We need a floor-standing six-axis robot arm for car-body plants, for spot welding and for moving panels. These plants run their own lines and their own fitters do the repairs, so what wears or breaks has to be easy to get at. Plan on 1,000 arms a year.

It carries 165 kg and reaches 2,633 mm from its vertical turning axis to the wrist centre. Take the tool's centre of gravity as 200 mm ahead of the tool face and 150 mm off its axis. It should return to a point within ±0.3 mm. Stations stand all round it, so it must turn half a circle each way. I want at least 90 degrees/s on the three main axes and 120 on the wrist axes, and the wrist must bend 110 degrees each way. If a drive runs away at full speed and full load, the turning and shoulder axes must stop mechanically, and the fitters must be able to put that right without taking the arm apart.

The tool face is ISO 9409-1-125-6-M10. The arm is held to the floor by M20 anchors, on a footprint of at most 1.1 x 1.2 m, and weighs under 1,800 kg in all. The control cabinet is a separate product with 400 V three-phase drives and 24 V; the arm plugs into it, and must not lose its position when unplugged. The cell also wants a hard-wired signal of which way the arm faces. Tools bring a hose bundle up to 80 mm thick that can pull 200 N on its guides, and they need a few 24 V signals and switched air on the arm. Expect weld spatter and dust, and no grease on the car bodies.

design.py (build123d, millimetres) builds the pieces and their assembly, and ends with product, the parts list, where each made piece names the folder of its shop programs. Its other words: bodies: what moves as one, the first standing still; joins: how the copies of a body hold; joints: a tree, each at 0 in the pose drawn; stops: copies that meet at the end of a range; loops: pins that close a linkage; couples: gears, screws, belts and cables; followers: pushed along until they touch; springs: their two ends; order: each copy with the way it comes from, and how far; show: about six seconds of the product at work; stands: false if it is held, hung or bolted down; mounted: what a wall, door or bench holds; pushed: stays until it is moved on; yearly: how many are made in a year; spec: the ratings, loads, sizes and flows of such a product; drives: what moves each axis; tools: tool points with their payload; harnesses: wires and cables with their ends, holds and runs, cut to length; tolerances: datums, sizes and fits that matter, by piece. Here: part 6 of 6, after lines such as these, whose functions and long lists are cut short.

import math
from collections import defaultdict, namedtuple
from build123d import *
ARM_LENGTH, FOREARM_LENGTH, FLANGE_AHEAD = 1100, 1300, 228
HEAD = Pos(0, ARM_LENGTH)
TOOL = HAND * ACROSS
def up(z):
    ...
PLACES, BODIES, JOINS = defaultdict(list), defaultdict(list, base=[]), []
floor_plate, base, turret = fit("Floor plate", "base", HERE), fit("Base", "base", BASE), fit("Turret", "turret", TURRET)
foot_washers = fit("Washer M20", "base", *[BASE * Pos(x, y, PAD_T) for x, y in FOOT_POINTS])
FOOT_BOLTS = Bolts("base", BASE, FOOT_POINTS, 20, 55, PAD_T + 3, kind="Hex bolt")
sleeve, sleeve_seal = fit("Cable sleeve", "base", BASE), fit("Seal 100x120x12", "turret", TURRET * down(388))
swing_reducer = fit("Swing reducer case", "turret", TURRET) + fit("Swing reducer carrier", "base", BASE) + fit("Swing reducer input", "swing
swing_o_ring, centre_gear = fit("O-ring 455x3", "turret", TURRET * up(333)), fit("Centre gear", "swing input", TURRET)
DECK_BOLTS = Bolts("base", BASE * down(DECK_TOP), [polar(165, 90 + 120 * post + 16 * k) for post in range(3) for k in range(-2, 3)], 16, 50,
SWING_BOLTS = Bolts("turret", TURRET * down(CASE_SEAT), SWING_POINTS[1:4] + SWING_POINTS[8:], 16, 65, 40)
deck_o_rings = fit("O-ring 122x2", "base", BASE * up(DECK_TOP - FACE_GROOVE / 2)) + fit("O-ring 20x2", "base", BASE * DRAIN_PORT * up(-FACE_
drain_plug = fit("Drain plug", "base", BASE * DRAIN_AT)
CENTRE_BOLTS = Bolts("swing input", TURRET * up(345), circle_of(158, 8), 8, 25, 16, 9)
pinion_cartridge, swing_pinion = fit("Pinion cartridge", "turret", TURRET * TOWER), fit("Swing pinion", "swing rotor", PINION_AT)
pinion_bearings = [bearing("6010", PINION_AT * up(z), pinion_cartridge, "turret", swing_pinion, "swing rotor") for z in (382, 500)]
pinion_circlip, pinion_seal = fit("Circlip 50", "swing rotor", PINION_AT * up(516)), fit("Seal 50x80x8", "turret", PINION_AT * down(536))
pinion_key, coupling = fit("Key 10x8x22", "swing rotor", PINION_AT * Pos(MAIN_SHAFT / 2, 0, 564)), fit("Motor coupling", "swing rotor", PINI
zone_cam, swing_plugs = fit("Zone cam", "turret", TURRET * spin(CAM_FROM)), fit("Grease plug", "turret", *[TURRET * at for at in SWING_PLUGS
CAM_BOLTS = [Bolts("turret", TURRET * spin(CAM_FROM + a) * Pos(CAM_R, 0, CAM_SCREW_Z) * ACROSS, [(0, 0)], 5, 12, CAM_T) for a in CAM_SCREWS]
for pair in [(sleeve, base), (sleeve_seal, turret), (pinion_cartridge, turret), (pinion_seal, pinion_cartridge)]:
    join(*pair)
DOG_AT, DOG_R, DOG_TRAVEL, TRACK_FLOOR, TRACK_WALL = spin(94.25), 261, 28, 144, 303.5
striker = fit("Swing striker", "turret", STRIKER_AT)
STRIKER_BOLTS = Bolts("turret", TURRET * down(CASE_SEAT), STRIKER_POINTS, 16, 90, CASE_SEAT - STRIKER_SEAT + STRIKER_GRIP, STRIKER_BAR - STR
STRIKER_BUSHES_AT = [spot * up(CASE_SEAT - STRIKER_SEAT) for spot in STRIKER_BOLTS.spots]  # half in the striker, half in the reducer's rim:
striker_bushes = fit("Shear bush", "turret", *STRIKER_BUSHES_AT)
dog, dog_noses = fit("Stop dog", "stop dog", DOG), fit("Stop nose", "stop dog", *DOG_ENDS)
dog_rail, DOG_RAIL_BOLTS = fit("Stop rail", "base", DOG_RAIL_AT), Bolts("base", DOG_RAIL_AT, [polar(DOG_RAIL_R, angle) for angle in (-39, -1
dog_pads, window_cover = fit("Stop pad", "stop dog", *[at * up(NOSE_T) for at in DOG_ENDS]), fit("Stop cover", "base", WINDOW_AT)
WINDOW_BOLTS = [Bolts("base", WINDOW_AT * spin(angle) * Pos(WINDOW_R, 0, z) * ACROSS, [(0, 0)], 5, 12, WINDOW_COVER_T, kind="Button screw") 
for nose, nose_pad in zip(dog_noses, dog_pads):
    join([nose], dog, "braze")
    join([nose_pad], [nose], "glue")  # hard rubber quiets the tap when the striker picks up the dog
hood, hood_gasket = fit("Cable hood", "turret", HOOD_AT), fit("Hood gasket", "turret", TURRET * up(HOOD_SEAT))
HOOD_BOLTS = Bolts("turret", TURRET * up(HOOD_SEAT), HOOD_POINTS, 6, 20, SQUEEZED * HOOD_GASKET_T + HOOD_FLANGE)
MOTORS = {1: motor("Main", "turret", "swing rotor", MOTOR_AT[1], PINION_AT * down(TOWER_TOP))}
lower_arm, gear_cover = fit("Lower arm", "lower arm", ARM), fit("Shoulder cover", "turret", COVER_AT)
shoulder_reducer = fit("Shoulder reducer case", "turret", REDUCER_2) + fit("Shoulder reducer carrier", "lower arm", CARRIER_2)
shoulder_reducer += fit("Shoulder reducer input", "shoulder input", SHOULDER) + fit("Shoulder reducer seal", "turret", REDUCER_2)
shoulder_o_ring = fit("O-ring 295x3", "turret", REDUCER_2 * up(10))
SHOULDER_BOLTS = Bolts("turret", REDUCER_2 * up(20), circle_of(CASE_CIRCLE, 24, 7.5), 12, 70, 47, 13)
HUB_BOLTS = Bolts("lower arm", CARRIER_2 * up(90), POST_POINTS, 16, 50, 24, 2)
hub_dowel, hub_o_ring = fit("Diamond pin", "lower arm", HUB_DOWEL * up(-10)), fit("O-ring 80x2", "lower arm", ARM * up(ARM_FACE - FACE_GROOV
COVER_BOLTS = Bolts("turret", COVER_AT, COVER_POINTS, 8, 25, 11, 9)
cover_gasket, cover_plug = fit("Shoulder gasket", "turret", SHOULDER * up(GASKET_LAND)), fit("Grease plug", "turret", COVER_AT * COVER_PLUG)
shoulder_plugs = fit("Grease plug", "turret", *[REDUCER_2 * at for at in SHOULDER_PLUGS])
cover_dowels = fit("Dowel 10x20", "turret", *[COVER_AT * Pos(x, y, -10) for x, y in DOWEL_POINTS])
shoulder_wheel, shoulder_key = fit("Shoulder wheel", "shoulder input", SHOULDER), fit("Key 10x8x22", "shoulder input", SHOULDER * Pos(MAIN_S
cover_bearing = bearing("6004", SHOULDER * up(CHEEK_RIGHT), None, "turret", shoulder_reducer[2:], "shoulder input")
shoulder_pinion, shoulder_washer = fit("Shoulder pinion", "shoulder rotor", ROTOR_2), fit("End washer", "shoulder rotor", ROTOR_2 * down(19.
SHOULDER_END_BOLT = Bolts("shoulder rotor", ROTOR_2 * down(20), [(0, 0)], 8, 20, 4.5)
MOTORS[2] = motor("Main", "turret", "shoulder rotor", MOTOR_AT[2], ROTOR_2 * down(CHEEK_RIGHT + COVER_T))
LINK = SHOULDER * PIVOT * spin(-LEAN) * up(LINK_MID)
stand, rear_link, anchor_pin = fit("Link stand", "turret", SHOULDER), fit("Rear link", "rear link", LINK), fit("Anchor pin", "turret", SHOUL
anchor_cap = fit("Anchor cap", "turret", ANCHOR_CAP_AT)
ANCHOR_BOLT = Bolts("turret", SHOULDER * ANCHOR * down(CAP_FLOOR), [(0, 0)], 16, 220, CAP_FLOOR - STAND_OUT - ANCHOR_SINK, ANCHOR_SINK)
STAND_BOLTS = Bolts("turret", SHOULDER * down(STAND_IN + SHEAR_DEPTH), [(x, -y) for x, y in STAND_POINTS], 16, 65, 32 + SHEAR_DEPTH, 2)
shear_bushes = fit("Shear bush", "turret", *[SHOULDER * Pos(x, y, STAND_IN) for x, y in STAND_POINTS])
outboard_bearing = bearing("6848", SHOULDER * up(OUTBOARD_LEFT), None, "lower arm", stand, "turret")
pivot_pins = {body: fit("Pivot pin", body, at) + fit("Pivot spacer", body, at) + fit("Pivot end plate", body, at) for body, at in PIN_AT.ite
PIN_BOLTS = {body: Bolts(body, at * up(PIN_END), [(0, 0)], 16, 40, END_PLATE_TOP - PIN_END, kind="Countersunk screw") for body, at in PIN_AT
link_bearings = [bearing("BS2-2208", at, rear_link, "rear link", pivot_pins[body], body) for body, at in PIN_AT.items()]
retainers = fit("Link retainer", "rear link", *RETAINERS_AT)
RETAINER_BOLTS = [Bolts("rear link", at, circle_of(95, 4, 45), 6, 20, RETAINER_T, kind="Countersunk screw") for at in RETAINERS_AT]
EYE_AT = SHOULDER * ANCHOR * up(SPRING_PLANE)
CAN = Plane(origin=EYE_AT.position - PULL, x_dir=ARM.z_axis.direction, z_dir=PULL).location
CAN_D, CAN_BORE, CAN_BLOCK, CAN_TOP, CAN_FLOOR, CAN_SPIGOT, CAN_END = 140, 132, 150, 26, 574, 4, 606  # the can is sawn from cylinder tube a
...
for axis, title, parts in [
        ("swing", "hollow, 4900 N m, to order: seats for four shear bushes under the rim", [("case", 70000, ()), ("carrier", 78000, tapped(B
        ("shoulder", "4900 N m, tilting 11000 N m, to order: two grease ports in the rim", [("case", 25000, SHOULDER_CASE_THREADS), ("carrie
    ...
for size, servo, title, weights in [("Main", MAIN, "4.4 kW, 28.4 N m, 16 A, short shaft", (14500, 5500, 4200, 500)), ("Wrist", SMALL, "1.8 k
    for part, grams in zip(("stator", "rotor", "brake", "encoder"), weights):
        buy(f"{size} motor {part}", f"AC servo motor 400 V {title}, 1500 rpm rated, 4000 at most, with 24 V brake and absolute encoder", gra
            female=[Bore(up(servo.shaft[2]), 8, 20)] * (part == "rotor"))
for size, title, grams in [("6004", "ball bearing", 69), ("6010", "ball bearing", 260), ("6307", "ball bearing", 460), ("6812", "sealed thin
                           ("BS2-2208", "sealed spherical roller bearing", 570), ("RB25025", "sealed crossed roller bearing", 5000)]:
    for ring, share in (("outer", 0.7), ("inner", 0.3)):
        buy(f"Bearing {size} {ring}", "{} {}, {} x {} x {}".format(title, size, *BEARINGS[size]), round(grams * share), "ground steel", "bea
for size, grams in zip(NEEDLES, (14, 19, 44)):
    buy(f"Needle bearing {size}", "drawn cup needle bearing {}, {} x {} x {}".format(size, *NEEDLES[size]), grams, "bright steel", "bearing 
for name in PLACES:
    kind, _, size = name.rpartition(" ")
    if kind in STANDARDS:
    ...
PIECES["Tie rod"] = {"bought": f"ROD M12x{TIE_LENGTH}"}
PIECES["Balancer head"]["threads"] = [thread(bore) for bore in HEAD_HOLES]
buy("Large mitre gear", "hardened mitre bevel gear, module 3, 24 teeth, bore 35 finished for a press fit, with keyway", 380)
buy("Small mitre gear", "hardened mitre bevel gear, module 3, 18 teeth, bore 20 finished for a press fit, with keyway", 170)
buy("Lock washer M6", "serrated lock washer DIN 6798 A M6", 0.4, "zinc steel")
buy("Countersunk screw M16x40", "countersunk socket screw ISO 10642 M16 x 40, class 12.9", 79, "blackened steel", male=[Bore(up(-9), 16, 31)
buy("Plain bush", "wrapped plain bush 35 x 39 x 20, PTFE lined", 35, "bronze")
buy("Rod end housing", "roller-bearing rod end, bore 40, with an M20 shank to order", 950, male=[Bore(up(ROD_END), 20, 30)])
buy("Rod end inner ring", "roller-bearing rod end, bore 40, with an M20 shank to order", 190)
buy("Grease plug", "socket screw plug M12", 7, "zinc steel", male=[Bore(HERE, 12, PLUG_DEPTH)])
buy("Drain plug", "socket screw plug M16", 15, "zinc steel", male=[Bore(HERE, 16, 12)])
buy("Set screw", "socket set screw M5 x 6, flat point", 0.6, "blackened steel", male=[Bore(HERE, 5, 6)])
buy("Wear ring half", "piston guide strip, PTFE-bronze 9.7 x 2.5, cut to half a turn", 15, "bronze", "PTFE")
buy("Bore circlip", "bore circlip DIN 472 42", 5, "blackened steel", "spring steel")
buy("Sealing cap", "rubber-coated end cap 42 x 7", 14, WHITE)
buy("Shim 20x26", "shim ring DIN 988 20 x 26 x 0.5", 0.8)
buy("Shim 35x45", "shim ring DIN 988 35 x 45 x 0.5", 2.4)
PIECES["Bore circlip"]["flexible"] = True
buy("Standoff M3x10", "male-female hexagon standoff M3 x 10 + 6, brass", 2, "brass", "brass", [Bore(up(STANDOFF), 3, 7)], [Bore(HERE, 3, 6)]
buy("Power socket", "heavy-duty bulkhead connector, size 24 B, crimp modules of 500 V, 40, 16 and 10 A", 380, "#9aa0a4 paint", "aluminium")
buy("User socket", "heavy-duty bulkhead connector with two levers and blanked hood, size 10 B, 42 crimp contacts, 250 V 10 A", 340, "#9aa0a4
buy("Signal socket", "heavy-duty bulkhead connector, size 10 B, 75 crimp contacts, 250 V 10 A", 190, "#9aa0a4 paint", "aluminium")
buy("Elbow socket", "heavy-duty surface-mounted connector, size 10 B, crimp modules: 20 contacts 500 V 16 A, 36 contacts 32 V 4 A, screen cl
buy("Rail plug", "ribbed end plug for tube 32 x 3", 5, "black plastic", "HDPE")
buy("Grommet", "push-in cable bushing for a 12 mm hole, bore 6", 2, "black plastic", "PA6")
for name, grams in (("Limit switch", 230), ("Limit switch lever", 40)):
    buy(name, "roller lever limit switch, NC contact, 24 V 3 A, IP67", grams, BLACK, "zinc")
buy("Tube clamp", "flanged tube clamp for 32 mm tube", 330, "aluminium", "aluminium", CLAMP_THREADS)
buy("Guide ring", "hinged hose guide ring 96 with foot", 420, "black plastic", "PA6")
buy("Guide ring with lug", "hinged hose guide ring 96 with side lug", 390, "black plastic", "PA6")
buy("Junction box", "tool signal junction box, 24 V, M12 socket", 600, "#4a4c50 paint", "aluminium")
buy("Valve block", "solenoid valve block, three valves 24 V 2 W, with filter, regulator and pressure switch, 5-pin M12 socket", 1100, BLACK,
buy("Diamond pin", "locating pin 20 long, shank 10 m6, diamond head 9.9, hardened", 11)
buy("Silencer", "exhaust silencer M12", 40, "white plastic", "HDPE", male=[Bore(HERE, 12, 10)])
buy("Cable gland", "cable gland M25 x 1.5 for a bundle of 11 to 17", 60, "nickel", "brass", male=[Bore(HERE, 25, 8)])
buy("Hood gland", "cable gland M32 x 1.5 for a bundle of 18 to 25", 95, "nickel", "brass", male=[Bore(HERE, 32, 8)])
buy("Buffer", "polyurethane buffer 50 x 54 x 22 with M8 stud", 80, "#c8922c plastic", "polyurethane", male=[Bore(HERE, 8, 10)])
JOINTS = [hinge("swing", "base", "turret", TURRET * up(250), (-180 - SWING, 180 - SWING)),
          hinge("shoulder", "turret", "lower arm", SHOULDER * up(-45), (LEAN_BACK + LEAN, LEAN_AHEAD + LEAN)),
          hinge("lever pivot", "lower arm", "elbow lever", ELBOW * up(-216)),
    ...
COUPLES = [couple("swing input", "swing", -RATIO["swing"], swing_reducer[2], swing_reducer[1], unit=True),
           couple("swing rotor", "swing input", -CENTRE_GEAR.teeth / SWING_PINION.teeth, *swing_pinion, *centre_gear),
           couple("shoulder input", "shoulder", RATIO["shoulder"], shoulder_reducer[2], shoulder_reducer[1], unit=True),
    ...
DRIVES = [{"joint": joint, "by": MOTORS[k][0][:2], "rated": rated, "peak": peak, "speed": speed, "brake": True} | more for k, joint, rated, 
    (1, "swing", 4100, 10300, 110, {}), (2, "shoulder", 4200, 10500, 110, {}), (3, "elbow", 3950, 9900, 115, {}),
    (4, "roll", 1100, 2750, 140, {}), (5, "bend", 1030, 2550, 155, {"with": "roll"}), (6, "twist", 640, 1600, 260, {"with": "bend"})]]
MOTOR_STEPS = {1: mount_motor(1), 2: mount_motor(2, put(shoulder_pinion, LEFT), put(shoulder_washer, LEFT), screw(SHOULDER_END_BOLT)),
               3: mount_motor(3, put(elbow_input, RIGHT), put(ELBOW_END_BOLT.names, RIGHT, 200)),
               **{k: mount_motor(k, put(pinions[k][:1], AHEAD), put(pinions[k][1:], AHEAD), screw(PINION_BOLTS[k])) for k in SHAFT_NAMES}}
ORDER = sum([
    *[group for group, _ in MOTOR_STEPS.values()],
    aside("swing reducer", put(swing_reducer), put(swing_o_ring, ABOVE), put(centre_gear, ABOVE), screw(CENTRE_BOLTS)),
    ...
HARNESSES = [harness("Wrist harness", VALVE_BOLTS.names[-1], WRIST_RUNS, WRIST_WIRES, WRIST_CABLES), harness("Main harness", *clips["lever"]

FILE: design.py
product = {
    "name": "Six-axis industrial robot arm, 165 kg",
    "yearly": 1000,
    "pieces": PIECES,
    "bodies": dict(BODIES),
    "joins": JOINS,
    "joints": JOINTS,
    "loops": [{"between": ["rear link", "elbow lever"], "at": point(LINK * HEAD), "axis": way(LINK)},
              {"between": ["balancer rod", "turret"], "at": point(EYE_AT), "axis": way(EYE_AT)}],
    "couples": COUPLES,
    "followers": [{"joint": "stop dog", "between": [name, *striker], "pushed": True} for name in dog_pads],
    "stops": [{"joint": "stop dog", "at": end, "between": [name, *base]} for name, end in zip(dog_pads, (-DOG_TRAVEL, DOG_TRAVEL))],
    "drives": DRIVES,
    "springs": [{"copy": name, "from": ["balancer rod", point(ROD_AT * up(SPRING_SEAT + step))], "to": ["balancer can", point(CAN * up(CAN_FLOOR + step))]}
                for name, step in zip(spring + inner_spring, (0, NEST_STEP))],
    "tools": [{"on": output_flange[0], "at": point(TOOL * up(FLANGE_AHEAD)), "payload_kg": 165}],
    "harnesses": HARNESSES,
    "order": ORDER,
    "show": [{"move": {"elbow": 50, "shoulder": 25, "bend": -40}, "seconds": 1.2},
             {"move": {"swing": 55, "shoulder": 70, "elbow": 32, "roll": 60, "bend": 15, "twist": 120}, "seconds": 1.4},
             {"move": {"swing": 5, "shoulder": 35, "elbow": 55, "roll": 0, "bend": -20, "twist": 0}, "seconds": 1},
             {"move": {"swing": -50, "shoulder": 60, "elbow": 28, "roll": -80, "bend": -120, "twist": -150}, "seconds": 1.4},
             {"move": {"swing": 0, "shoulder": 0, "elbow": 0, "roll": 0, "bend": 0, "twist": 0}, "seconds": 1.6}],
    "tolerances": {"together": [["Turret", "Shoulder cover"], ["Elbow lever", "Elbow ring"]]},  # their dowel holes are finished through both pieces, bolted up
    "stands": False,
    "mounted": floor_plate,
    "spec": {"grams": 1_615_000},
}
